A builder of production machines needs a double-acting pneumatic tie rod cylinder to drive a swinging lever. The lever's pin travels in an arc, so the cylinder must rock as it strokes. It works level, indoors, in dry dust, on filtered air without oil. The machine throttles the exhaust and slows the load before each end of travel. Fitters must be able to renew the rod seal without opening the pressure tube.

The cylinder mounts between two machine cheeks 127.4 mm apart. Each cheek has three 1/2-13 bolts from outside, on a 63.5 mm circle about the pivot axis: ahead, above and behind. The lever has a 19.05 mm pin in a fork 22.3 mm wide, whose cheeks end 22 mm from the pin's axis. Hoses end in 3/8 NPT fittings. Bores, rods and end sizes follow the NFPA inch series, so that users can interchange cylinders.

The maker is a general machine-component firm with machining, sheet metal, welding and assembly. It buys from metal stockholders, foundries, forges, moulders, platers and seal suppliers.

| Need | Target or limit |
|---|---|
| Volume | 300 a year |
| Stroke | 679.45 mm |
| Air pressure | 17.2 bar |
| Push, net of friction | 3,336 N (750 lbf) |
| Pull, net of friction | at least 2,200 N |
| Speed | 500 mm/s |
| Side load at the lever pin, full stroke | 9 kg |
| Pivot axis to lever pin, rod in | 279.4 mm |
| Room behind the pivot axis | 740 mm |
| Rocking | 15° each way |
| Lever pin out of square | 5° |
| Mass, for one fitter to lift | 12.5 kg |
| Temperature | −23 to 74 °C |
| Works cost | US$300 |

## Design

**1. Thrust picks the bore; side load and pull pick the rod**

The NFPA bore steps near this load are 1-1/2 and 2 in. At 17.2 bar the smaller gives 1.72 × 1,140 mm² = 1,961 N, far short. The 50.8 mm bore gives 1.72 × 2,027 = 3,486 N. Allowing an estimated 150 N of seal drag leaves 3,336 N, with nothing in hand for friction in the rod's bearings.

The series offers 5/8, 1 and 1-3/8 in rods.
- With 9 kg at the eye, a 5/8 in rod sags about 24 mm at full stroke. As a pinned column from pivot to eye (959 mm) it buckles at 6.9 kN, only twice the push.
- The 1-3/8 in rod leaves 1,069 mm² for the pull, or 1,838 N, which is too little.
- The 25.4 mm rod sags about 4 mm, buckles at 45 kN and leaves 2,615 N of pull before drag.

**2. A pivot ahead of most of the body**

A pivot behind the cap can't work: the lever pin must come within 279.4 mm of it, and the stroke alone is 679 mm. So the pivot goes round the tube, as an intermediate trunnion, 200 mm behind the head's front face.

Welding a steel block to an aluminium tube isn't practical, and a clamp would squeeze the bore. I split each tie rod in two and screw both halves into the trunnion block. Thrust then runs from the end blocks through the rods into the pins, and the tube only passes through.

The 25.35 mm pins turn in two bored aluminium blocks. Each carries 1,743 N at about 2.9 MPa in greased plain bores, which need bushes if a test in dust wears them.

**3. Keeping the rod straight at full stroke**

The eye then stands 760 mm ahead of the rod bush's centre. With an ordinary head, the piston's wear band would be only 56 mm behind the bush, and 9 kg would load the bush with 88 × (760 + 56)/56 = 1,280 N. Stopping the piston 76.2 mm earlier makes the span 133 mm and the load 595 N. A 6 in stop would put the cylinder's tail 745 mm behind the pivot, over the limit.

A spacer sleeve on the rod would need fewer joints, but it would travel with the piston. I use a fixed steel stop plate and a short second tube. The price is two more O-rings and a longer chain of fits: I estimate up to 0.31 mm of misalignment from the tubes' pilots, against 0.46 mm that the bearing play allows.

**4. A tube wall caught between two limits**

Pressure asks little: 1.72 × 25.4/2.38 = 18 MPa of hoop stress. The ends decide. At 20 N m each tie rod pulls about 12.6 kN, so four press the tube with 50 kN.
- A 1/16 in wall leaves 191 mm² at its chamfered end: 264 MPa, beyond yield.
- A 1/8 in wall widens the trunnion's bore until 0.4 mm of steel remains beside the tie rod threads.
- The 3/32 in wall (2.38 mm) gives 154 MPa at the ends and leaves 1.17 mm in the trunnion.

The tube is drawn 6063-T6. Steel tube of the same wall would add 1.6 kg, and its bore would need plating against moisture in the air.

**5. Air past the stops**

The piston lands on 40 mm bosses, so its thin seal flanges take no blow. A landed boss would leave the starting air only the middle of the piston to push on. A notch 0.8 mm deep across each stop face lets air reach the rim too.

The cap's port opens into a central pocket. The head's port opens round the rod, and air continues through the stop plate's 31.75 mm bore.

**6. A rod seal that comes out from the front**

The bush, rod seal and wiper sit in one steel housing screwed into the head. Fitters take off the rod end and unscrew the housing; the tie rods stay tight. The bush is oil-impregnated bronze because the air brings no oil. The housing's four flats take a spanner.

**7. Cutting from stock at 300 a year**

Castings would need patterns and still need their seats, bores and threads cut. To serve the cost limit, I buy the tube with its bore finished and the rod bar ground and chromed, so the shop needs no honing or plating of long parts.

Making:
- Head, cap, stop plate: C45 bar, milled, blackened. Holes and grooves are reachable from the faces; each port is cut from the top.
- Trunnion: C45, milled; pins turned between centres and ground; blackened.
- Tubes: faced and chamfered.
- Tie rods: 42CrMo4 with at least 690 MPa yield, turned and threaded. Stress is 12,600/37.4 = 337 MPa.
- Bearing housing: C45, turned, flats milled, blackened.
- Piston: 6061-T6, turned.
- Piston rod: hardened shaft steel; ends turned, flats milled.
- Pivot blocks: 6061-T6, milled.
- Bought: bush, seals, wiper, wear band, O-rings, nuts and a 3/4 in spherical rod end.

There is no wiring. The machine supplies the valve, flow controls and hoses.

**8. Assembly, with the trunnion as the base**

1. Screw the piston to the rod with thread lock at 60 N m; fit its seals and band.
2. Seat eight tie rods in the trunnion with thread lock at 5 N m. Let it cure, so they don't turn with their nuts.
3. Pass the barrel through, then slide in the greased piston.
4. With their O-rings in place, fit the cap and its nuts, then the stop plate, stop tube and head.
5. Run on the head's nuts, and set the trunnion square with them, to two gauge blocks between it and the stop plate. Tighten all nuts crosswise to 20 N m.
6. Screw in the loaded bearing housing with medium thread lock at 80 N m.
7. Fit the rod end and jam nut, then the pivot blocks. Stroke by hand and leak-test.

**9. Check against the brief**

| Target | Verdict |
|---|---|
| 300 a year | Suits stock material, no casting or forging tools; shop hours to be worked out |
| Stroke | Met: 679.45 mm between steel stops |
| 17.2 bar | Met for hoop stress, 18 MPa against about 190 MPa yield; tube ends open (below), leaks to be tested |
| Push | Missed at full stroke under the side load: about 825 N on the bush and 700 N on the wear band, at a friction coefficient of about 0.1, take another 150 N and leave about 3,190 N. The drag estimate is still to be tested |
| Pull | To be tested: 2,615 − 150 − 150 = 2,315 N, with the same bearing friction, is only 5% above the need, and both losses are estimates |
| Speed | To be tested, with 6 mm bore hoses |
| Side load | Met at the bush: with the rod's weight the bush carries about 720 N, and full push on the sagging rod adds 3,486 × 4/133 = 105 N. Together that is 1.5 MPa, or 0.73 MPa·m/s at 0.5 m/s, against 1.75 allowed. The wear band's 1.7 MPa has to be checked with its supplier |
| Pivot to pin | Met: 279.4 mm |
| Room behind | Met: 669 mm to the tie rod ends, under 740 |
| Rocking | Met: the 76.2 mm trunnion turns between blocks 76.6 mm apart |
| Pin out of square | Met: about 6° before the eye touches the fork |
| Mass | Met by estimate: about 10.5 kg, under 12.5 |
| Temperature | Seals suit the range; the bush's oil has to suit −23 °C, and the tube ends need less nut torque, then a hot test |
| Cost | Not costed; stock sections, finished tube and rod, and bought fittings help, but a costing must show US$300 |
| Dry dust, unoiled air | The rod has a wiper and the bush its own oil; pivot wear to be tested |
| Cheeks, lever pin, ports, NFPA sizes | Met: 127.4 mm over the blocks, 1/2-13 holes on 63.5 mm; 19.05 mm ball bore, 22.2 mm wide in the 22.3 mm fork; 3/8 NPT; 2 in bore, 1 in rod |

Weak spots still open:
- At 74 °C the tubes outgrow the steel rods and add about 10 kN, bringing their ends to 184 MPa. Drawn 6063-T6 yields at about 190 MPa. The clamp force is 14 times the air load, so the nut torque can come down, as it must: 15 N m would give 146 MPa hot. The assembly still has 20 N m.
- The trunnion's web beside the threads is 1.17 mm, and 0.87 mm at the bore's chamfers. Its bore is finished after tapping. The stress there under the rods' pull is still to be worked out.
- There are no cushions: a load that the machine fails to slow lands metal to metal. The buyer must state the worst landing mass and speed, so that I can check the stops.
- Mounting bolts must not reach through the pivot blocks, or they can foul the trunnion. Their length in the 25.4 mm blocks has to be agreed with the buyer.

Before I release the 2 in bore, the buyer must say whether a push of about 3,190 N will do at full stroke under the side load. If not, the cylinder needs the next NFPA bore, 2-1/2 in, and its mass, cost and fit between the cheeks have to be worked out afresh. The model still has the 2 in bore.

design.py (build123d, millimetres) builds the pieces and their assembly, and ends with product, the parts list, where each made piece names the folder of its shop programs. Its other words: bodies: what moves as one, the first standing still; joins: how the copies of a body hold; joints: a tree, each at 0 in the pose drawn; holds_by: the pair that keeps a setting, or hand, or load; flexible: thin and springy; stops: copies that meet at the end of a range; order: each copy with the way it comes from, and how far; show: about six seconds of the product at work; stands: false if it is held, hung or bolted down; mounted: what a wall, door or bench holds; part_of: the larger machine; carries: the load of its use; yearly: how many are made in a year; spec: the ratings, loads, sizes and flows of such a product; turn: leaves its place by turning; drives: what moves each axis; tools: tool points with their payload; tolerances: datums, sizes and fits that matter, by piece.

FILE: design.py
from math import acos, atan2, cos, hypot, pi, radians, sin, sqrt, tan

from build123d import *


IN = 25.4

# Ratings
BORE = 2 * IN
STROKE = 26.75 * IN
ROD_D = 1 * IN
BAR = 17.2  # 250 psi
PUSH = BAR / 10 * pi / 4 * BORE**2
PULL = BAR / 10 * pi / 4 * (BORE**2 - ROD_D**2)
SEAL_DRAG = 150  # newtons at that pressure, an estimate
AIR_WAY = 6  # bore of the hose that gives the full speed

# Edges
EDGE = 0.5
LEAD_IN = 0.3
CORNER_R = 0.8
THREAD_CHAMFER = 1
SEAL_LEAD = 20  # degrees of a chamfer that a lip seal passes

# Head, stop plate and cap
SQUARE = 2.5 * IN
HEAD_T = 1.5 * IN
PLATE_T = 1 * IN
CAP_T = 1 * IN

# Their pilots, O-ring grooves and air rooms
PILOT_D = BORE - 0.1
PILOT_H = 7 / 32 * IN
TUBE_RING_ID = 47.35  # AS568-032, squeezed by 22% in the bore, so that the tube's whole end bears the tie rods' load
TUBE_CORD = 1.78
PILOT_GROOVE_D = 48.05
PILOT_GROOVE_W = 2.5
PILOT_GROOVE_AT = 1.6  # from the tube's seat
AIR_BORE = 1.25 * IN  # round the rod, in the stop plate
POCKET_D = 1 * IN  # under the cap's port, below the end of its thread
GALLERY_D = 36  # round the rod, under the head's port
POCKET_FLOOR = 4.5
NOTCH_L = 45  # lets air past the piston's boss while that lies on its stop
NOTCH_W = 10
NOTCH_DEPTH = 0.8

# Ports: 3/8-18 NPT to ASME B1.20.1, drawn as the thread's major cone
PORT_PITCH = IN / 18
PORT_TAPER = 1 / 16  # on the diameter
PORT_GAUGE_D = 0.627 * IN  # the standard's pitch diameter E1, which lies in the face
PORT_THREAD_H = 0.75 * PORT_PITCH  # with crests and roots in the middle of their limits
PORT_D = PORT_GAUGE_D + PORT_THREAD_H
PORT_DRILL = 14.95
PORT_DEPTH = 12.5 * PORT_PITCH  # to the tip of a stock tap: ten full turns, of which a wrench-tight fitting takes seven
HEAD_PORT_AT = 7 / 8 * IN  # from the outer face
CAP_PORT_AT = CAP_T / 2

# Tubes: drawn cylinder tube, whose bore is sold finished to +0.003 in
TUBE_WALL = 3 / 32 * IN  # leaves the trunnion 1.2 of steel between its bore and the tie rods' threads
TUBE_OD = BORE + 2 * TUBE_WALL
PISTON_L = 1.125 * IN
BARREL_L = STROKE + PISTON_L + 2 * PILOT_H
STOP_LENGTH = 3 * IN  # stop plate and stop tube together
STOP_TUBE_L = STOP_LENGTH - PLATE_T
TUBE_LEAD_L = 1.2

# Tie rods and nuts: 5/16-24 UNF on the NFPA square; each run is two rods, screwed home in the trunnion
TIE_SQUARE = 1.84 * IN
TIE_D = 5 / 16 * IN
TIE_PITCH = IN / 24
TIE_THREAD_L = 1 * IN
TIE_CHAMFER = 0.8
TIE_HOLE = 21 / 64 * IN
TIE_TAP_DRILL = 6.9
TIE_TAP_DEPTH = 16  # from each face of the trunnion
TIE_ENGAGED = 0.5 * IN
DOG_D = 0.25 * IN  # the rod's dog point seats on the hole's flat floor, before its thread meets the tap's run-out
DOG_L = 5
TIE_SEAT_DEPTH = TIE_ENGAGED + DOG_L
NUT_AF = 0.5 * IN
NUT_T = 17 / 64 * IN
FRONT_PROUD = 1  # only the chamfer stands out of the head's nuts
REAR_PROUD = 3  # beyond the cap's nuts; takes up the scatter of the lengths

# Trunnion: NFPA MT4
TRUNNION_XI = 9.25 * IN  # its axis behind the retracted rod face
TRUNNION_SQUARE = 3 * IN
TRUNNION_T = 1.5 * IN
TRUNNION_BORE = TUBE_OD + 0.25
PIN_D = 1 * IN
PIN_L = 1 * IN
PIN_FIT = 0.05
PIN_ROOT = EDGE  # cleared by the chamfer of the block's bore
PIN_CHAMFER = 0.8
CENTRE_D = 5
CENTRE_ANGLE = 60

# Pivot blocks, each with three 1/2-13 UNC holes for the host machine's bolts, which must not reach through
BLOCK_L = 4 * IN
BLOCK_H = 3 * IN
BLOCK_T = 1 * IN
BLOCK_BELOW = 1 * IN  # from the bore's axis to the lower face
BLOCK_PLAY = 0.2  # to the trunnion's shoulder
BOLT_CIRCLE = 2.5 * IN
BOLT_ANGLES = (0, 90, 180)
BOLT_D = 0.5 * IN
BOLT_PITCH = IN / 13

# Nose of the bearing housing, with four spanner flats
NOSE_D = 1.499 * IN  # NFPA pilot for a 1 in rod
NOSE_L = 7 / 8 * IN
NOSE_AF = 1.375 * IN
NOSE_FLAT_L = 0.75 * IN
NOSE_CHAMFER = 0.8

# The housing's seat in the head (1-3/8-16 UN), its bush, rod seal and wiper
HOUSING_THREAD = 1.375 * IN
HOUSING_PITCH = IN / 16
HOUSING_IN = 0.5 * IN  # length inside the head
REGISTER_D = 35.5  # centres the housing and takes its O-ring
REGISTER_FIT = 0.05
REGISTER_DEPTH = 5
REGISTER_L = 2
REGISTER_LEAD = 30
REGISTER_LEAD_L = 0.8
HOUSING_RING_ID = 33
HOUSING_CORD = 1.5  # squeezed by 20%
HOUSING_GROOVE_D = 33.1
HOUSING_GROOVE_W = 3.2
BUSH_OD = 1.125 * IN  # a stock oil-impregnated sleeve, ASTM B438
BUSH_PRESS = 0.002 * IN
BUSH_PLAY = 0.06  # lets the rod tilt by more than the pilots can set it off line
BUSH_BORE = ROD_D + BUSH_PLAY  # as fitted: it is pressed in on a sizing mandrel
BUSH_L = 7 / 8 * IN
LAND_D = 26  # clear of the rod
ROD_GROOVE_D = 1.25 * IN  # for the rod seal and the wiper
ROD_SEAL_H = IN / 8
ROD_SEAL_GROOVE_W = 5 / 32 * IN
ROD_SEAL_AT = 11.5  # rear wall of its groove, ahead of the head
WIPER_GROOVE_W = 3
WIPER_AT = 17.4
WIPER_MOUTH_D = 29
WIPER_H = 5
WIPER_LIP = 0.8

# Piston, its lip seals and wear band, and the rod's 5/8-18 UNF stud in it
PISTON_D = BORE - 0.5
BOSS_D = 40  # the piston stops on this solid core, and its seals' flanges stay clear
BOSS_H = 0.8
PISTON_LAND = 2
CUP_GROOVE_D = 1.625 * IN
CUP_H = 3 / 16 * IN
CUP_GROOVE_W = 5.2  # the seal's height and a tenth
LIP_PRESS = 0.3  # of a seal's lip into the face that it seals on
HEEL_PLAY = 0.1
BAND_T = IN / 16
BAND_W = 5 / 16 * IN
BAND_FIT = 0.1
BAND_GAP = 2
BAND_GROOVE_D = BORE - BAND_FIT - 2 * BAND_T
BAND_GROOVE_W = BAND_W + 0.2
STUD_THREAD = 5 / 8 * IN
STUD_PITCH = IN / 18
STUD_L = PISTON_L - 0.5
SPIGOT_D = 17
SPIGOT_FIT = 0.04
SPIGOT_L = 3
SPIGOT_BORE_L = 5
RELIEF_D = 14
RELIEF_W = 3

# Piston rod: cylinder rod bar, sold ground, hard-chromed and polished; tapped 3/4-16 UNF in front (NFPA female rod end)
ROD_OUT = 1.375 * IN  # retracted rod face ahead of the head
ROD_THREAD = 0.75 * IN
ROD_PITCH = IN / 16
NECK_D = 15 / 16 * IN
NECK_L = 3 / 8 * IN
ROD_AF = 7 / 8 * IN
ROD_TAP_DRILL = 17.5
ROD_TAP_DEPTH = 32  # leaves the standard's 1-1/8 in of full thread
ROD_DRILL_DEPTH = 36
DRILL_POINT = 140

# Rod end (3/4 in, male) and its jam nut
EYE_AHEAD = 1.75 * IN  # of the rod face
EYE_D = 1.75 * IN
EYE_W = 11 / 16 * IN
EYE_NECK_D = 17
EYE_NECK_AT = 29  # from the eye's centre
EYE_TO_END = 2.875 * IN
SHANK_L = 27 / 16 * IN
RACE_OD = 36
RACE_RELIEF = 1
BALL_D = 21 / 16 * IN
BALL_PLAY = 0.06
BALL_W = 7 / 8 * IN
BALL_BORE = 0.75 * IN
BALL_TILT = 7
JAM_AF = 17 / 16 * IN  # AN316-12
JAM_T = 3 / 8 * IN

EXTENDED = 3.5
FLATS_ROLL = -35
JAM_ROLL = 25
NUT_ROLL = 30
BAND_ROLL = 45

# Stations along the cylinder, from the trunnion's axis
AXIS_Z = TRUNNION_SQUARE / 2
ROD_FACE_X = TRUNNION_XI + EXTENDED
HEAD_X = TRUNNION_XI - ROD_OUT  # front face
STOP_TUBE_X = HEAD_X - HEAD_T - STOP_TUBE_L  # this and the rest: rear faces
PLATE_X = STOP_TUBE_X - PLATE_T
BARREL_X = PLATE_X - BARREL_L
CAP_X = BARREL_X - CAP_T
PISTON_X = BARREL_X + PILOT_H + EXTENDED
ROD_X = PISTON_X + PISTON_L  # shoulder
EYE_X = ROD_FACE_X + EYE_AHEAD
ROD_L = ROD_FACE_X - ROD_X
TIE_X = TRUNNION_T / 2 - TIE_SEAT_DEPTH
FRONT_TIE_L = HEAD_X + NUT_T + FRONT_PROUD - TIE_X
REAR_TIE_L = -CAP_X + NUT_T + REAR_PROUD - TIE_X
BLOCK_Y = TRUNNION_SQUARE / 2 + BLOCK_PLAY

TIE_POINTS = [(u * TIE_SQUARE / 2, v * TIE_SQUARE / 2) for u, v in ((-1, 1), (1, 1), (1, -1), (-1, -1))]
BOLT_POINTS = [(BOLT_CIRCLE / 2 * cos(radians(a)), BOLT_CIRCLE / 2 * sin(radians(a))) for a in BOLT_ANGLES]
CUP_GROOVES = (BOSS_H + PISTON_LAND, PISTON_L - BOSS_H - PISTON_LAND - CUP_GROOVE_W)
BAND_GROOVE_AT = (PISTON_L - BAND_GROOVE_W) / 2
LEAD_SLOPE = tan(radians(SEAL_LEAD))
CENTRE_DEPTH = CENTRE_D / 2 / tan(radians(CENTRE_ANGLE / 2))
ON_END = (Align.CENTER, Align.CENTER, Align.MIN)


def section(*points, plane=Plane.XZ):
    """Half section of a round feature, from (diameter, height) points."""
    with BuildSketch(plane) as sketch:
        with BuildLine():
            Polyline([(d / 2, z) for d, z in points], close=True)
        make_face()
    return sketch.sketch


def ring_section(inner, outer, start, width):
    return section((inner, start), (outer, start), (outer, start + width), (inner, start + width))


def rims(builder, diameter, *heights):
    """The circular edges of that diameter at those heights."""
    circles = builder.edges().filter_by(GeomType.CIRCLE)
    return [e for e in circles if abs(2 * e.radius - diameter) < 1e-3 and any(abs(e.arc_center.Z - z) < 1e-3 for z in heights)]


def end_block(thickness, *seats):
    """A square block with the tie rod holes, and a tube's pilot with its O-ring groove on each of the seats."""
    with BuildPart() as block:
        with BuildSketch():
            RectangleRounded(SQUARE, SQUARE, CORNER_R)
        extrude(amount=thickness)
        chamfer(block.faces().filter_by(Axis.Z).edges(), EDGE)
        with Locations(*TIE_POINTS):
            Hole(TIE_HOLE / 2)
        chamfer(rims(block, TIE_HOLE, 0, thickness), LEAD_IN)
        for seat in seats:
            way = 1 if seat else -1
            revolve(ring_section(0, PILOT_D, seat, way * PILOT_H), Axis.Z)
            revolve(ring_section(PILOT_GROOVE_D, BORE, seat + way * PILOT_GROOVE_AT, way * PILOT_GROOVE_W), Axis.Z, mode=Mode.SUBTRACT)
            chamfer(rims(block, PILOT_D, seat + way * PILOT_H), LEAD_IN)
    return block.part


def port_section(at):
    """A countersunk taper port, drilled from the top face down to the axis."""
    top = SQUARE / 2
    cone = [(PORT_D - PORT_TAPER * depth, top - depth) for depth in (LEAD_IN, PORT_DEPTH)]
    return section((0, top), (PORT_D + 2 * LEAD_IN, top), *cone, (PORT_DRILL, top - PORT_DEPTH), (PORT_DRILL, 0), (0, 0), plane=Plane.XY.offset(at))


def make_head():
    with BuildPart() as head:
        add(end_block(HEAD_T, HEAD_T))
        top = HEAD_T + PILOT_H
        mouth = REGISTER_D + 2 * REGISTER_LEAD_L * tan(radians(REGISTER_LEAD))
        revolve(section((0, 0), (mouth, 0), (REGISTER_D, REGISTER_LEAD_L), (REGISTER_D, REGISTER_DEPTH), (HOUSING_THREAD, REGISTER_DEPTH),
                        (HOUSING_THREAD, HOUSING_IN), (GALLERY_D, HOUSING_IN), (GALLERY_D, top), (0, top)), Axis.Z, mode=Mode.SUBTRACT)
        chamfer(rims(head, GALLERY_D, top), LEAD_IN)
        revolve(port_section(HEAD_PORT_AT), Axis((0, 0, HEAD_PORT_AT), (0, 1, 0)), mode=Mode.SUBTRACT)
    return head.part


def notch(height):
    with BuildSketch(Plane.XY.offset(height)) as sketch:
        SlotOverall(NOTCH_L, NOTCH_W)
    return sketch.sketch


def make_cap():
    with BuildPart() as cap:
        add(end_block(CAP_T, CAP_T))
        top = CAP_T + PILOT_H
        revolve(ring_section(0, POCKET_D, POCKET_FLOOR, top - POCKET_FLOOR), Axis.Z, mode=Mode.SUBTRACT)
        chamfer(rims(cap, POCKET_D, top), LEAD_IN)
        extrude(notch(top), -NOTCH_DEPTH, mode=Mode.SUBTRACT)
        revolve(port_section(CAP_PORT_AT), Axis((0, 0, CAP_PORT_AT), (0, 1, 0)), mode=Mode.SUBTRACT)
    return cap.part


def make_stop_plate():
    """Joins the barrel to the stop tube and ends the piston's stroke; both faces are alike."""
    with BuildPart() as plate:
        add(end_block(PLATE_T, 0, PLATE_T))
        Hole(AIR_BORE / 2)
        chamfer(rims(plate, AIR_BORE, -PILOT_H, PLATE_T + PILOT_H), LEAD_IN)
        extrude(notch(-PILOT_H), NOTCH_DEPTH, mode=Mode.SUBTRACT)
        extrude(notch(PLATE_T + PILOT_H), -NOTCH_DEPTH, mode=Mode.SUBTRACT)
    return plate.part


def tube(length):
    mouth = BORE + 2 * TUBE_LEAD_L * LEAD_SLOPE
    with BuildPart() as piece:
        revolve(section((mouth, 0), (TUBE_OD, 0), (TUBE_OD, length), (mouth, length), (BORE, length - TUBE_LEAD_L), (BORE, TUBE_LEAD_L)), Axis.Z)
    return piece.part


def make_barrel():
    return tube(BARREL_L)


def make_stop_tube():
    return tube(STOP_TUBE_L)


def tie_rod(length):
    """Z = 0 is the dog point's tip."""
    with BuildPart() as rod:
        revolve(section((0, 0), (DOG_D, 0), (DOG_D, DOG_L), (TIE_D, DOG_L + (TIE_D - DOG_D) / 2), (TIE_D, length), (0, length)), Axis.Z)
        chamfer(rims(rod, DOG_D, 0), LEAD_IN)
        chamfer(rims(rod, TIE_D, length), TIE_CHAMFER)
    return rod.part


def make_front_tie_rod():
    return tie_rod(FRONT_TIE_L)


def make_rear_tie_rod():
    return tie_rod(REAR_TIE_L)


def make_trunnion():
    """The tube runs along Z and the pins along X."""
    face, shoulder = TRUNNION_T / 2, TRUNNION_SQUARE / 2
    end, pin = shoulder + PIN_L, (PIN_D - PIN_FIT) / 2
    with BuildPart() as trunnion:
        Box(TRUNNION_SQUARE, TRUNNION_SQUARE, TRUNNION_T)
        chamfer(trunnion.faces().filter_by(Axis.Z).edges(), EDGE)
        with BuildSketch():
            with BuildLine():
                RadiusArc((shoulder, pin + PIN_ROOT), (shoulder + PIN_ROOT, pin), -PIN_ROOT)
                Polyline((shoulder + PIN_ROOT, pin), (end - PIN_CHAMFER, pin), (end, pin - PIN_CHAMFER), (end, CENTRE_D / 2),
                         (end - CENTRE_DEPTH, 0), (shoulder, 0), (shoulder, pin + PIN_ROOT))
            make_face()
        mirror(revolve(axis=Axis.X), Plane.YZ)
        Hole(TRUNNION_BORE / 2)
        chamfer(rims(trunnion, TRUNNION_BORE, -face, face), LEAD_IN)
        for side in (-1, 1):
            for d, depth in ((TIE_TAP_DRILL, TIE_SEAT_DEPTH), (TIE_D, TIE_TAP_DEPTH)):
                with BuildSketch(Plane.XY.offset(side * face)):
                    with Locations(*TIE_POINTS):
                        Circle(d / 2)
                extrude(amount=-side * depth, mode=Mode.SUBTRACT)
    return trunnion.part


def make_pivot_block():
    with BuildPart() as block:
        with BuildSketch():
            with Locations((0, BLOCK_H / 2 - BLOCK_BELOW)):
                Rectangle(BLOCK_L, BLOCK_H)
        extrude(amount=BLOCK_T)
        chamfer(block.edges().filter_by(Axis.Z), EDGE)
        Hole(PIN_D / 2)
        chamfer(block.faces().filter_by(Axis.Z).edges(), EDGE)
        with Locations(*BOLT_POINTS):
            Hole(BOLT_D / 2)
    return block.part


def make_bearing_housing():
    """Z = 0 is the shoulder that seats on the head."""
    register, groove_end, bush_end = REGISTER_D - REGISTER_FIT, -REGISTER_L - HOUSING_GROOVE_W, BUSH_L - HOUSING_IN
    with BuildPart() as housing:
        revolve(section((BUSH_OD, -HOUSING_IN), (HOUSING_THREAD, -HOUSING_IN), (HOUSING_THREAD, groove_end), (HOUSING_GROOVE_D, groove_end),
                        (HOUSING_GROOVE_D, -REGISTER_L), (register, -REGISTER_L), (register, 0), (NOSE_D, 0), (NOSE_D, NOSE_L),
                        (WIPER_MOUTH_D, NOSE_L), (WIPER_MOUTH_D, WIPER_AT), (LAND_D, WIPER_AT), (LAND_D, bush_end), (BUSH_OD, bush_end)), Axis.Z)
        revolve(ring_section(0, ROD_GROOVE_D, ROD_SEAL_AT, ROD_SEAL_GROOVE_W), Axis.Z, mode=Mode.SUBTRACT)
        revolve(ring_section(0, ROD_GROOVE_D, WIPER_AT, WIPER_GROOVE_W), Axis.Z, mode=Mode.SUBTRACT)
        chamfer(rims(housing, HOUSING_THREAD, -HOUSING_IN), THREAD_CHAMFER)
        chamfer(rims(housing, BUSH_OD, -HOUSING_IN), EDGE)
        chamfer(rims(housing, NOSE_D, NOSE_L), NOSE_CHAMFER)
        chamfer(rims(housing, WIPER_MOUTH_D, NOSE_L), LEAD_IN)
        with BuildSketch(Plane.XY.offset(NOSE_L)):
            Circle(NOSE_D)
            Rectangle(NOSE_AF, NOSE_AF, mode=Mode.SUBTRACT)
        extrude(amount=-NOSE_FLAT_L, mode=Mode.SUBTRACT)
    return housing.part


def make_rod_bush():
    with BuildPart() as bush:
        revolve(ring_section(BUSH_BORE, BUSH_OD + BUSH_PRESS, 0, BUSH_L), Axis.Z)
        chamfer(rims(bush, BUSH_OD + BUSH_PRESS, 0, BUSH_L), EDGE)
        chamfer(rims(bush, BUSH_BORE, 0, BUSH_L), LEAD_IN)
    return bush.part


def make_piston():
    """Z = 0 is the face toward the cap."""
    with BuildPart() as piston:
        Cylinder(BOSS_D / 2, PISTON_L, align=ON_END)
        revolve(ring_section(0, PISTON_D, BOSS_H, PISTON_L - 2 * BOSS_H), Axis.Z)
        Hole(STUD_THREAD / 2)
        revolve(ring_section(0, SPIGOT_D, PISTON_L, -SPIGOT_BORE_L), Axis.Z, mode=Mode.SUBTRACT)
        for start in CUP_GROOVES:
            revolve(ring_section(CUP_GROOVE_D, BORE, start, CUP_GROOVE_W), Axis.Z, mode=Mode.SUBTRACT)
        revolve(ring_section(BAND_GROOVE_D, BORE, BAND_GROOVE_AT, BAND_GROOVE_W), Axis.Z, mode=Mode.SUBTRACT)
        chamfer(rims(piston, PISTON_D, BOSS_H, PISTON_L - BOSS_H) + rims(piston, SPIGOT_D, PISTON_L), EDGE)
    return piston.part


def make_piston_rod():
    """Z = 0 is the shoulder that seats on the piston."""
    spigot, neck = SPIGOT_D - SPIGOT_FIT, ROD_L - NECK_L
    ramp = (ROD_D - NECK_D) / 2 / LEAD_SLOPE
    point = ROD_TAP_DRILL / 2 / tan(radians(DRILL_POINT / 2))
    with BuildPart() as rod:
        revolve(section((0, -STUD_L), (STUD_THREAD, -STUD_L), (STUD_THREAD, -SPIGOT_L), (spigot, -SPIGOT_L), (spigot, 0), (ROD_D, 0),
                        (ROD_D, neck - ramp), (NECK_D, neck), (NECK_D, ROD_L), (0, ROD_L)), Axis.Z)
        revolve(ring_section(RELIEF_D, ROD_D, -SPIGOT_L, -RELIEF_W), Axis.Z, mode=Mode.SUBTRACT)
        chamfer(rims(rod, STUD_THREAD, -STUD_L), THREAD_CHAMFER)
        chamfer(rims(rod, ROD_D, 0) + rims(rod, NECK_D, ROD_L), LEAD_IN)
        tapped, drilled = ROD_L - ROD_TAP_DEPTH, ROD_L - ROD_DRILL_DEPTH
        revolve(section((0, ROD_L), (ROD_THREAD, ROD_L), (ROD_THREAD, tapped), (ROD_TAP_DRILL, tapped), (ROD_TAP_DRILL, drilled), (0, drilled - point)),
                Axis.Z, mode=Mode.SUBTRACT)
        with BuildSketch(Plane.XY.offset(ROD_L)):
            Rectangle(ROD_D, 2 * ROD_D)
            Rectangle(ROD_D, ROD_AF, mode=Mode.SUBTRACT)
        extrude(amount=-NECK_L, mode=Mode.SUBTRACT)
    return rod.part


def u_cup(inner, outer, height):
    """A lip seal for the room between two diameters: its heel is on Z = 0 and its lips open toward +Z."""
    gap = outer - inner
    tip, lip, root, web, edge = outer + 2 * LIP_PRESS, 0.22 * gap, 0.42 * gap, 0.4 * height, 0.85 * height
    half = [(outer - HEEL_PLAY, 0), (outer - HEEL_PLAY, web), (tip, edge), (tip - lip / 2, height), (tip - lip, height), (outer - root, web)]
    with BuildPart() as cup:
        revolve(section(*half, *[(inner + outer - d, z) for d, z in reversed(half)]), Axis.Z)
    return cup.part


def make_piston_seal():
    return u_cup(CUP_GROOVE_D, BORE, CUP_H)


def make_rod_seal():
    return u_cup(ROD_D, ROD_GROOVE_D, ROD_SEAL_H)


def make_wiper():
    heel, tip = WIPER_GROOVE_W - HEEL_PLAY, ROD_D - 2 * LIP_PRESS
    with BuildPart() as wiper:
        revolve(section((LAND_D, 0), (ROD_GROOVE_D, 0), (ROD_GROOVE_D, heel), (WIPER_MOUTH_D - EDGE, heel),
                        (tip + 2 * WIPER_LIP, WIPER_H), (tip, WIPER_H), (LAND_D, heel)), Axis.Z)
    return wiper.part


def make_wear_band():
    with BuildPart() as band:
        with BuildSketch():
            Circle(BAND_GROOVE_D / 2 + BAND_T)
            Circle(BAND_GROOVE_D / 2, mode=Mode.SUBTRACT)
            Rectangle(BAND_GAP, BORE, align=(Align.CENTER, Align.MIN), mode=Mode.SUBTRACT)
        extrude(amount=BAND_W)
    return band.part


def o_ring(bore, cord):
    with BuildPart() as ring:
        Torus((bore + cord) / 2, cord / 2)
    return ring.part


def make_tube_o_ring():
    return o_ring(TUBE_RING_ID, TUBE_CORD)


def make_housing_o_ring():
    return o_ring(HOUSING_RING_ID, HOUSING_CORD)


def hex_nut(thread, across_flats, thickness):
    corners, land = across_flats / cos(radians(30)) + LEAD_IN, across_flats - EDGE
    bevel = (corners - land) / 2 * tan(radians(30))
    with BuildPart() as nut:
        with BuildSketch():
            RegularPolygon(across_flats / 2, 6, major_radius=False)
        extrude(amount=thickness)
        revolve(section((thread, 0), (land, 0), (corners, bevel), (corners, thickness - bevel), (land, thickness), (thread, thickness)),
                Axis.Z, mode=Mode.INTERSECT)
    return nut.part


def make_tie_rod_nut():
    return hex_nut(TIE_D, NUT_AF, NUT_T)


def make_jam_nut():
    return hex_nut(ROD_THREAD, JAM_AF, JAM_T)


def make_rod_end_housing():
    """The eye's centre is the origin, its pin runs along X, and the shank points to -Z."""
    radius, shank, neck = EYE_D / 2, ROD_THREAD / 2, EYE_NECK_D / 2
    angle = atan2(-EYE_NECK_AT, neck) + acos(radius / hypot(EYE_NECK_AT, neck))
    tangent = (radius * cos(angle), radius * sin(angle))
    with BuildPart() as housing:
        with BuildSketch(Plane.YZ):
            with BuildLine():
                ThreePointArc((0, radius), (radius, 0), tangent)
                Polyline(tangent, (neck, -EYE_NECK_AT), (shank, SHANK_L - EYE_TO_END), (shank, THREAD_CHAMFER - EYE_TO_END),
                         (shank - THREAD_CHAMFER, -EYE_TO_END), (0, -EYE_TO_END), (0, radius))
            make_face()
        revolve(axis=Axis.Z)
        with BuildSketch(Plane.XY.offset(-EYE_NECK_AT)):
            Rectangle(2 * EYE_D, 2 * EYE_D)
            Rectangle(EYE_W, 2 * EYE_D, mode=Mode.SUBTRACT)
        extrude(amount=2 * EYE_D, mode=Mode.SUBTRACT)
        with Locations(Plane.YZ):
            Hole(RACE_OD / 2)
        chamfer([e for e in housing.edges().filter_by(GeomType.CIRCLE) if abs(2 * e.radius - RACE_OD) < 1e-3], EDGE)
    return housing.part


def make_rod_end_race():
    """Swaged round the ball, and staked into the housing's chamfers."""
    face = EYE_W / 2
    mouth = 2 * sqrt((BALL_D / 2) ** 2 - (face - RACE_RELIEF) ** 2)
    half = [(RACE_OD, face - EDGE), (RACE_OD + EDGE, face - EDGE / 2), (RACE_OD, face), (mouth + 2 * RACE_RELIEF, face),
            (mouth, face - RACE_RELIEF), (BALL_BORE, face - RACE_RELIEF)]
    with BuildPart() as race:
        revolve(section(*half, *[(d, -z) for d, z in reversed(half)]), Axis.Z)
        Sphere((BALL_D + BALL_PLAY) / 2, mode=Mode.SUBTRACT)
    return race.part


def make_rod_end_ball():
    with BuildPart() as ball:
        Sphere(BALL_D / 2)
        Box(EYE_D, EYE_D, BALL_W, mode=Mode.INTERSECT)
        Hole(BALL_BORE / 2)
        chamfer(rims(ball, BALL_BORE, -BALL_W / 2, BALL_W / 2), EDGE)
    return ball.part


def forward(x, roll=0, at=(0, 0)):
    """At station x, with the piece's Z toward the rod end and its Y up."""
    return Location(Plane.YZ.offset(x)) * Pos(at[0], AXIS_Z + at[1]) * Rot(0, 0, roll)


def backward(x, roll=0, at=(0, 0)):
    return forward(x, roll, at) * Rot(0, 180, 0)


if __name__ == "__main__":
    front_tie_rod, rear_tie_rod, nut = make_front_tie_rod(), make_rear_tie_rod(), make_tie_rod_nut()
    block, cup, tube_ring = make_pivot_block(), make_piston_seal(), make_tube_o_ring()
    eye = forward(EYE_X)
    grooved = PILOT_GROOVE_AT + PILOT_GROOVE_W / 2
    assembly = Compound(children=[
        Location((0, -BLOCK_Y, AXIS_Z), (90, 0, 0)) * block,  # Pivot block-1
        Location((0, BLOCK_Y + BLOCK_T, AXIS_Z), (90, 0, 0)) * block,  # Pivot block-2
        forward(0) * make_trunnion(),  # Trunnion-1
        forward(BARREL_X) * make_barrel(),  # Barrel-1
        forward(CAP_X) * make_cap(),  # Cap-1
        forward(PLATE_X) * make_stop_plate(),  # Stop plate-1
        forward(STOP_TUBE_X) * make_stop_tube(),  # Stop tube-1
        backward(HEAD_X) * make_head(),  # Head-1
        forward(BARREL_X + grooved) * tube_ring,  # Tube O-ring-1
        forward(PLATE_X - grooved) * tube_ring,  # Tube O-ring-2
        forward(STOP_TUBE_X + grooved) * tube_ring,  # Tube O-ring-3
        forward(HEAD_X - HEAD_T - grooved) * tube_ring,  # Tube O-ring-4
        *[forward(TIE_X, at=point) * front_tie_rod for point in TIE_POINTS],  # Front tie rod
        *[backward(-TIE_X, at=point) * rear_tie_rod for point in TIE_POINTS],  # Rear tie rod
        *[place(x, NUT_ROLL, point) * nut for place, x in ((forward, HEAD_X), (backward, CAP_X)) for point in TIE_POINTS],  # Tie rod nut
        forward(HEAD_X) * make_bearing_housing(),  # Bearing housing-1
        forward(HEAD_X - HOUSING_IN) * make_rod_bush(),  # Rod bush-1
        forward(HEAD_X - REGISTER_L - HOUSING_CORD / 2 - HEEL_PLAY) * make_housing_o_ring(),  # Housing O-ring-1
        backward(HEAD_X + ROD_SEAL_AT + ROD_SEAL_GROOVE_W) * make_rod_seal(),  # Rod seal-1
        forward(HEAD_X + WIPER_AT) * make_wiper(),  # Wiper-1
        forward(PISTON_X) * make_piston(),  # Piston-1
        backward(PISTON_X + CUP_GROOVES[0] + CUP_GROOVE_W) * cup,  # Piston seal-1
        forward(PISTON_X + CUP_GROOVES[1]) * cup,  # Piston seal-2
        forward(PISTON_X + (PISTON_L - BAND_W) / 2, BAND_ROLL) * make_wear_band(),  # Wear band-1
        forward(ROD_X, FLATS_ROLL) * make_piston_rod(),  # Piston rod-1
        forward(ROD_FACE_X, JAM_ROLL) * make_jam_nut(),  # Jam nut-1
        eye * make_rod_end_housing(),  # Rod end housing-1
        eye * Rot(0, 90, 0) * make_rod_end_race(),  # Rod end race-1
        eye * Rot(0, 90, 0) * make_rod_end_ball(),  # Rod end ball-1
    ])


def thread(male, d, pitch, start, end, at=(0, 0)):
    return {"male": male, "d": d, "pitch": pitch, "from": [*at, start], "to": [*at, end]}


def port_thread(at):
    return {"male": False, "d": PORT_D, "pitch": PORT_PITCH, "taper": PORT_TAPER, "from": [0, SQUARE / 2, at], "to": [0, SQUARE / 2 - PORT_DEPTH, at]}


def tie_threads(length):
    return [thread(True, TIE_D, TIE_PITCH, DOG_L, DOG_L + TIE_THREAD_L), thread(True, TIE_D, TIE_PITCH, length, length - TIE_THREAD_L)]


def copies(name, first, last):
    return [f"{name}-{n}" for n in range(first, last + 1)]


def limits(d, z, size, ra, **more):
    """A round face about the piece's Z."""
    return {"at": [d / 2, 0, z], "size": size, "ra": ra, **more}


def level(d, z, place):
    """A plane face across the piece's Z."""
    return {"at": [0, d / 2, z], "place": place}


def pilot_limits(seat, **more):
    """Both lands of a tube's pilot, and the floor of the O-ring groove between them."""
    way = 1 if seat else -1
    return [*[limits(PILOT_D, seat + way * at, "h7", 1.6, **more) for at in PILOT_LANDS],
            limits(PILOT_GROOVE_D, seat + way * (PILOT_GROOVE_AT + PILOT_GROOVE_W / 2), "h8", 1.6)]


def block_limits(thickness, *features):
    """Head, cap and stop plate are measured from a tube's seat and its pilot."""
    holes = [{"at": [*point, thickness / 2], "size": "H12", "position": 0.15} for point in TIE_POINTS]
    return {"general": GENERAL, "datums": [[0, TUBE_MEAN / 2, thickness], [PILOT_D / 2, 0, thickness + PILOT_LANDS[1]], [SQUARE / 2, 0, thickness / 2]],
            "features": [*pilot_limits(thickness), level(TUBE_MEAN, 0, 0.05), *holes, *features]}


def tube_limits(length, place):
    return {"general": GENERAL, "datums": [[0, TUBE_MEAN / 2, 0], [BORE / 2, 0, length / 2]],
            "features": [limits(BORE, length / 2, [0, 0.003 * IN], 0.4), limits(TUBE_OD, length / 2, [-0.1, 0.1], 1.6), level(TUBE_MEAN, length, place)]}


def tie_limits(length):
    return {"general": GENERAL, "datums": [[0, 0, 0]], "features": [level(0, length, 0.2)]}


GENERAL = "ISO 2768-mK"
TUBE_MEAN = BORE + TUBE_WALL
PILOT_LANDS = (PILOT_GROOVE_AT / 2, (PILOT_GROOVE_AT + PILOT_GROOVE_W + PILOT_H) / 2)
FRONT, REAR = [1, 0, 0], [-1, 0, 0]
EYE_AT = [EYE_X, 0, AXIS_Z]
PORT_MOUTH_Z = AXIS_Z + SQUARE / 2 - 3
BLACK_STEEL = {"material": "steel C45", "finish": "blackened steel"}
ROD_END = "spherical rod end 3/4 in bore, male 3/4-16 UNF"
NITRILE = {"material": "rubber NBR", "finish": "black rubber"}

product = {
    "name": "Norgren pneumatic tie rod air cylinder, 2 in bore, 26-3/4 in stroke",
    "yearly": 300,
    "pieces": {
        "Pivot block": {"folder": "pivot_block", "material": "aluminium 6061-T6", "finish": "aluminium",
                        "threads": [thread(False, BOLT_D, BOLT_PITCH, BLOCK_T, 0, point) for point in BOLT_POINTS]},
        "Trunnion": {"folder": "trunnion", **BLACK_STEEL,
                     "threads": [thread(False, TIE_D, TIE_PITCH, side * TRUNNION_T / 2, side * (TRUNNION_T / 2 - TIE_TAP_DEPTH), point)
                                 for side in (-1, 1) for point in TIE_POINTS]},
        "Barrel": {"folder": "barrel", "material": "aluminium 6063-T6", "finish": "aluminium"},
        "Stop tube": {"folder": "stop_tube", "material": "aluminium 6063-T6", "finish": "aluminium"},
        "Cap": {"folder": "cap", **BLACK_STEEL, "threads": [port_thread(CAP_PORT_AT)]},
        "Stop plate": {"folder": "stop_plate", **BLACK_STEEL},
        "Head": {"folder": "head", **BLACK_STEEL,
                 "threads": [port_thread(HEAD_PORT_AT), thread(False, HOUSING_THREAD, HOUSING_PITCH, REGISTER_DEPTH, HOUSING_IN)]},
        "Front tie rod": {"folder": "front_tie_rod", "material": "alloy steel 42CrMo4", "finish": "blackened steel", "threads": tie_threads(FRONT_TIE_L)},
        "Rear tie rod": {"folder": "rear_tie_rod", "material": "alloy steel 42CrMo4", "finish": "blackened steel", "threads": tie_threads(REAR_TIE_L)},
        "Bearing housing": {"folder": "bearing_housing", **BLACK_STEEL,
                            "threads": [thread(True, HOUSING_THREAD, HOUSING_PITCH, -HOUSING_IN, -REGISTER_L - HOUSING_GROOVE_W)]},
        "Piston": {"folder": "piston", "material": "aluminium 6061-T6", "finish": "aluminium",
                   "threads": [thread(False, STUD_THREAD, STUD_PITCH, PISTON_L - SPIGOT_BORE_L, 0)]},
        "Piston rod": {"folder": "piston_rod", "material": "hardened shaft steel", "finish": "chrome",
                       "threads": [thread(True, STUD_THREAD, STUD_PITCH, -STUD_L, -SPIGOT_L - RELIEF_W),
                                   thread(False, ROD_THREAD, ROD_PITCH, ROD_L, ROD_L - ROD_TAP_DEPTH)]},
        "Rod bush": {"bought": "oil-impregnated sintered bronze sleeve bearing SAE 841, 1 x 1-1/8 x 7/8 in", "material": "sintered bronze",
                     "finish": "bronze", "grams": 20},
        # O-rings, lip seals and wiper are drawn unsqueezed, and so reach into the faces that they press on
        "Tube O-ring": {"bought": f"ORING {TUBE_RING_ID}x{TUBE_CORD}", **NITRILE},
        "Housing O-ring": {"bought": f"ORING {HOUSING_RING_ID}x{HOUSING_CORD}", **NITRILE},
        "Piston seal": {"bought": "NBR U-cup lip seal 1-5/8 x 2 x 3/16 in", **NITRILE, "grams": 3},
        "Rod seal": {"bought": "NBR U-cup lip seal 1 x 1-1/4 x 1/8 in", **NITRILE, "grams": 1},
        "Wiper": {"bought": "polyurethane rod wiper for a 1 in rod", "material": "TPU", "finish": "black rubber", "grams": 1},
        "Wear band": {"bought": "split wear ring, filled PTFE, 2 x 5/16 x 1/16 in", "material": "PTFE", "finish": "#5a4a3c plastic", "grams": 4, "flexible": True},
        "Tie rod nut": {"bought": "hex nut 5/16-24 UNF grade 8", "material": "steel", "finish": "zinc steel", "grams": 5,
                        "threads": [thread(False, TIE_D, TIE_PITCH, 0, NUT_T)]},
        "Jam nut": {"bought": "hex jam nut AN316-12, 3/4-16 UNF", "material": "steel", "finish": "zinc steel", "grams": 25,
                    "threads": [thread(False, ROD_THREAD, ROD_PITCH, 0, JAM_T)]},
        "Rod end housing": {"bought": ROD_END, "material": "steel", "finish": "brass", "grams": 170,
                            "threads": [thread(True, ROD_THREAD, ROD_PITCH, -EYE_TO_END, SHANK_L - EYE_TO_END)]},
        "Rod end race": {"bought": ROD_END, "material": "steel", "finish": "zinc steel", "grams": 32},
        "Rod end ball": {"bought": ROD_END, "material": "bearing steel 100Cr6", "finish": "chrome", "grams": 80},
    },
    "bodies": {
        "mount": copies("Pivot block", 1, 2),
        "cylinder": ["Trunnion-1", "Barrel-1", "Cap-1", "Stop plate-1", "Stop tube-1", "Head-1", *copies("Tube O-ring", 1, 4),
                     *copies("Front tie rod", 1, 4), *copies("Rear tie rod", 1, 4), *copies("Tie rod nut", 1, 8),
                     "Bearing housing-1", "Rod bush-1", "Housing O-ring-1", "Rod seal-1", "Wiper-1"],
        "rod": ["Piston rod-1", "Piston-1", *copies("Piston seal", 1, 2), "Wear band-1", "Jam nut-1", "Rod end housing-1", "Rod end race-1"],
        "ball": ["Rod end ball-1"],
    },
    "joins": [["Rod bush-1", "Bearing housing-1", "press"],
              ["Piston-1", "Piston rod-1", "glue"],  # screwed on, with anaerobic thread lock that also seals the stud
              ["Bearing housing-1", "Head-1", "glue"],  # screwed in, with medium thread lock, which a spanner undoes for new seals
              # screwed home, with high-strength thread lock, so that they don't turn with their nuts
              *[[rod, "Trunnion-1", "glue"] for rod in copies("Front tie rod", 1, 4) + copies("Rear tie rod", 1, 4)]],
    "joints": [
        # The host's lever, pinned to the eye, sets and limits the swing; the lever is left out
        {"name": "trunnion", "type": "hinge", "on": "mount", "moves": "cylinder", "at": [0, 0, AXIS_Z], "axis": [0, -1, 0], "holds_by": "load"},
        # The rod has no key: it can also be turned against its seals' friction until the eye is pinned
        {"name": "stroke", "type": "slide", "on": "cylinder", "moves": "rod", "at": [HEAD_X, 0, AXIS_Z], "axis": FRONT, "range": [-EXTENDED, STROKE - EXTENDED]},
        {"name": "eye", "type": "ball", "on": "rod", "moves": "ball", "at": EYE_AT, "axis": [0, 1, 0],
         "range": {"tilt": [-BALL_TILT, BALL_TILT], "lean": [-BALL_TILT, BALL_TILT], "turn": [-180, 180]}, "holds_by": "load"},
    ],
    "stops": [{"joint": "stroke", "at": -EXTENDED, "between": ["Piston-1", "Cap-1"]},
              {"joint": "stroke", "at": STROKE - EXTENDED, "between": ["Piston-1", "Stop plate-1"]}],
    # Supply: filtered air to 17.2 bar from the host's valve, at the two ports; it needs no oil, as the bush holds its own. There are no electrics.
    # There are no cushions, so the host throttles the exhaust and stops a heavy load itself. The speed is an estimate.
    # The rating is the push; the pull is only three quarters of it
    "drives": [{"joint": "stroke", "by": ["Barrel-1", "Piston-1"], "rated": round(PUSH), "peak": round(PUSH), "speed": 500}],
    "tools": [{"on": "Rod end ball-1", "at": EYE_AT, "payload_kg": 9}],
    "order": [
        {"group": "piston and rod", "steps": [
            {"put": ["Piston rod-1"]},
            {"put": ["Piston-1"], "from": REAR, "travel": 35},  # held in soft jaws, 60 N m on the rod's flats
            {"put": ["Piston seal-2"], "from": REAR, "travel": 35},
            {"put": ["Wear band-1"], "from": REAR, "travel": 25},
            {"put": ["Piston seal-1"], "from": REAR, "travel": 15}]},
        {"group": "cap", "steps": [{"put": ["Cap-1"]}, {"put": ["Tube O-ring-1"], "from": FRONT, "travel": 10}]},
        {"group": "stop plate", "steps": [
            {"put": ["Stop plate-1"]},
            {"put": ["Tube O-ring-2"], "from": REAR, "travel": 10},
            {"put": ["Tube O-ring-3"], "from": FRONT, "travel": 10}]},
        {"group": "head", "steps": [{"put": ["Head-1"]}, {"put": ["Tube O-ring-4"], "from": REAR, "travel": 10}]},
        {"group": "rod bearing", "steps": [
            {"put": ["Bearing housing-1"]},
            {"put": ["Rod bush-1"], "from": REAR, "travel": 30},  # on the sizing mandrel, against the shoulder; it is not reamed, which would shut its pores
            {"put": ["Rod seal-1"], "from": FRONT, "travel": 20},
            {"put": ["Wiper-1"], "from": FRONT, "travel": 15},
            {"put": ["Housing O-ring-1"], "from": REAR, "travel": 20}]},
        {"group": "rod end", "steps": [
            {"put": ["Rod end housing-1", "Rod end race-1", "Rod end ball-1"]},
            {"put": ["Jam nut-1"], "from": REAR, "travel": 45}]},
        {"put": ["Trunnion-1"]},
        {"put": copies("Rear tie rod", 1, 4), "from": REAR, "travel": 25},  # a stud driver on the outer thread seats each rod at 5 N m
        {"put": copies("Front tie rod", 1, 4), "from": FRONT, "travel": 25},  # the thread lock cures before the nuts are tightened
        {"put": ["Barrel-1"], "from": FRONT, "travel": 850},
        {"put": ["@piston and rod"], "from": FRONT, "travel": 850},  # greased, through a guide sleeve
        {"put": ["@cap"], "from": REAR, "travel": 45},
        {"put": copies("Tie rod nut", 5, 8), "from": REAR, "travel": 15},
        {"put": ["@stop plate"], "from": FRONT, "travel": 160},
        {"put": ["Stop tube-1"], "from": FRONT, "travel": 130},
        {"put": ["@head"], "from": FRONT, "travel": 85},
        # The head's nuts set the trunnion's place and squareness, to two gauge blocks between it and the stop plate; then all eight go crosswise to 20 N m
        {"put": copies("Tie rod nut", 1, 4), "from": FRONT, "travel": 15},
        {"put": ["@rod bearing"], "from": FRONT, "travel": 55},  # 80 N m against its shoulder; it comes out with the tie rods left tight
        {"put": ["@rod end"], "from": FRONT, "travel": 35},  # the jam nut locks it at 60 N m
        {"put": ["Pivot block-1"], "from": [0, -1, 0], "travel": 30},
        {"put": ["Pivot block-2"], "from": [0, 1, 0], "travel": 30},
    ],
    "show": [
        {"move": {"stroke": STROKE - EXTENDED, "trunnion": 15, "eye.turn": 15}, "seconds": 2.2},
        {"move": {"eye.tilt": BALL_TILT}, "seconds": 0.5},
        {"move": {"eye.tilt": -BALL_TILT}, "seconds": 0.6},
        {"move": {"eye.tilt": 0}, "seconds": 0.5},
        {"move": {"stroke": 0, "trunnion": 0, "eye.turn": 0}, "seconds": 2.2},
    ],
    "tolerances": {
        "Head": block_limits(HEAD_T, limits(REGISTER_D, REGISTER_DEPTH / 2, "H7", 0.8, position=0.05)),
        "Cap": block_limits(CAP_T, level(BOSS_D, CAP_T + PILOT_H, 0.1)),
        "Stop plate": block_limits(PLATE_T, *pilot_limits(0, position=0.05), level(BOSS_D, -PILOT_H, 0.1), level(BOSS_D, PLATE_T + PILOT_H, 0.1)),
        "Barrel": tube_limits(BARREL_L, 0.25),
        "Stop tube": tube_limits(STOP_TUBE_L, 0.1),
        "Front tie rod": tie_limits(FRONT_TIE_L),
        "Rear tie rod": tie_limits(REAR_TIE_L),
        "Trunnion": {"general": GENERAL, "datums": [[0, TRUNNION_SQUARE / 2 - 2 * EDGE, TRUNNION_T / 2], [TRUNNION_BORE / 2, 0, 0], [0, TRUNNION_SQUARE / 2, 0]],
                     "features": [limits(TRUNNION_BORE, 0, "H9", 1.6),
                                  *[{"at": [side * (TRUNNION_SQUARE + PIN_L) / 2, (PIN_D - PIN_FIT) / 2, 0], "size": "h7", "position": 0.05, "ra": 0.8}
                                    for side in (-1, 1)],
                                  *[{"at": [*point, side * (TRUNNION_T - TIE_ENGAGED) / 2], "d": TIE_D, "position": 0.15}
                                    for side in (-1, 1) for point in TIE_POINTS],
                                  *[{"at": [*point, side * TIE_X], "place": 0.1} for side in (-1, 1) for point in TIE_POINTS]]},
        "Pivot block": {"general": GENERAL, "datums": [[0, PIN_D * 0.75, BLOCK_T], [PIN_D / 2, 0, BLOCK_T / 2], [0, -BLOCK_BELOW, BLOCK_T / 2]],
                        "features": [limits(PIN_D, BLOCK_T / 2, "H8", 1.6), level(1.5 * PIN_D, 0, 0.1),
                                     *[{"at": [*point, BLOCK_T / 2], "d": BOLT_D, "position": 0.3} for point in BOLT_POINTS]]},
        "Bearing housing": {"general": GENERAL, "datums": [[0, NOSE_D / 2 - EDGE, 0], [(REGISTER_D - REGISTER_FIT) / 2, 0, -REGISTER_L / 2]],
                            "features": [limits(REGISTER_D - REGISTER_FIT, -REGISTER_L / 2, "h7", 1.6),
                                         limits(HOUSING_GROOVE_D, -REGISTER_L - HOUSING_GROOVE_W / 2, "h9", 1.6),
                                         limits(BUSH_OD, 0, "H7", 0.8, position=0.03),
                                         limits(ROD_GROOVE_D, ROD_SEAL_AT + ROD_SEAL_GROOVE_W / 2, "H9", 0.8),
                                         limits(ROD_GROOVE_D, WIPER_AT + WIPER_GROOVE_W / 2, "H9", 1.6),
                                         limits(LAND_D, WIPER_AT - 1, "H9", 1.6),
                                         limits(NOSE_D, (NOSE_L - NOSE_FLAT_L) / 2, [-0.002 * IN, 0], 1.6)]},
        "Piston": {"general": GENERAL, "datums": [[0, ROD_D / 2, PISTON_L], [SPIGOT_D / 2, 0, PISTON_L - SPIGOT_BORE_L / 2]],
                   "features": [limits(SPIGOT_D, PISTON_L - SPIGOT_BORE_L / 2, "H8", 1.6), limits(PISTON_D, BOSS_H + PISTON_LAND / 2, "h9", 1.6),
                                limits(BAND_GROOVE_D, PISTON_L / 2, "h8", 1.6, position=0.03),
                                *[limits(CUP_GROOVE_D, start + CUP_GROOVE_W / 2, "h9", 0.8) for start in CUP_GROOVES], level(ROD_D, 0, 0.1)]},
        "Piston rod": {"general": GENERAL, "datums": [[0, (ROD_D + SPIGOT_D) / 4, 0], [ROD_D / 2, 0, ROD_L / 2]],
                       "features": [limits(ROD_D, ROD_L / 2, "h8", 0.3),  # as the bar is sold, over its chrome
                                    limits(SPIGOT_D - SPIGOT_FIT, -SPIGOT_L / 2, "h8", 1.6, position=0.07)]},
    },
    "stands": False,
    "mounted": copies("Pivot block", 1, 2),
    "part_of": "production machine whose lever it drives",
    "carries": [{"on": ["Rod end ball-1"], "newtons": round(PUSH), "way": REAR}],
    "spec": {
        "grams": 11000,
        "celsius": [-23, 74],  # what the nitrile seals bear
        "mates": [["Head-1", "3/8 NPT"], ["Cap-1", "3/8 NPT"], ["Pivot block-1", "1/2-13"], ["Pivot block-2", "1/2-13"]],
        "work": [{"drive": "stroke", "by": "fluid", "out": "stroke", "travel": STROKE, "newtons": round(PUSH - SEAL_DRAG), "rated": round(PUSH)}],
        "loads": [{"in": "Barrel-1", "bar": BAR}, {"in": "Stop tube-1", "bar": BAR},
                  {"on": "Rod end ball-1", "newtons": round(PULL), "way": FRONT, "at": EYE_AT}],
        "flows": [
            {"of": "air", "bar": BAR, "in": [CAP_X + CAP_PORT_AT, 0, PORT_MOUTH_Z], "out": [BARREL_X + 2 * IN, 0, AXIS_Z],
             "open": {"stroke": STROKE / 2}, "bore": AIR_WAY},
            {"of": "air", "bar": BAR, "in": [HEAD_X - HEAD_PORT_AT, 0, PORT_MOUTH_Z], "out": [PLATE_X - 2 * IN, 0, AXIS_Z + (BORE + ROD_D) / 4],
             "open": {"stroke": STROKE / 2}, "bore": AIR_WAY},
        ],
    },
}
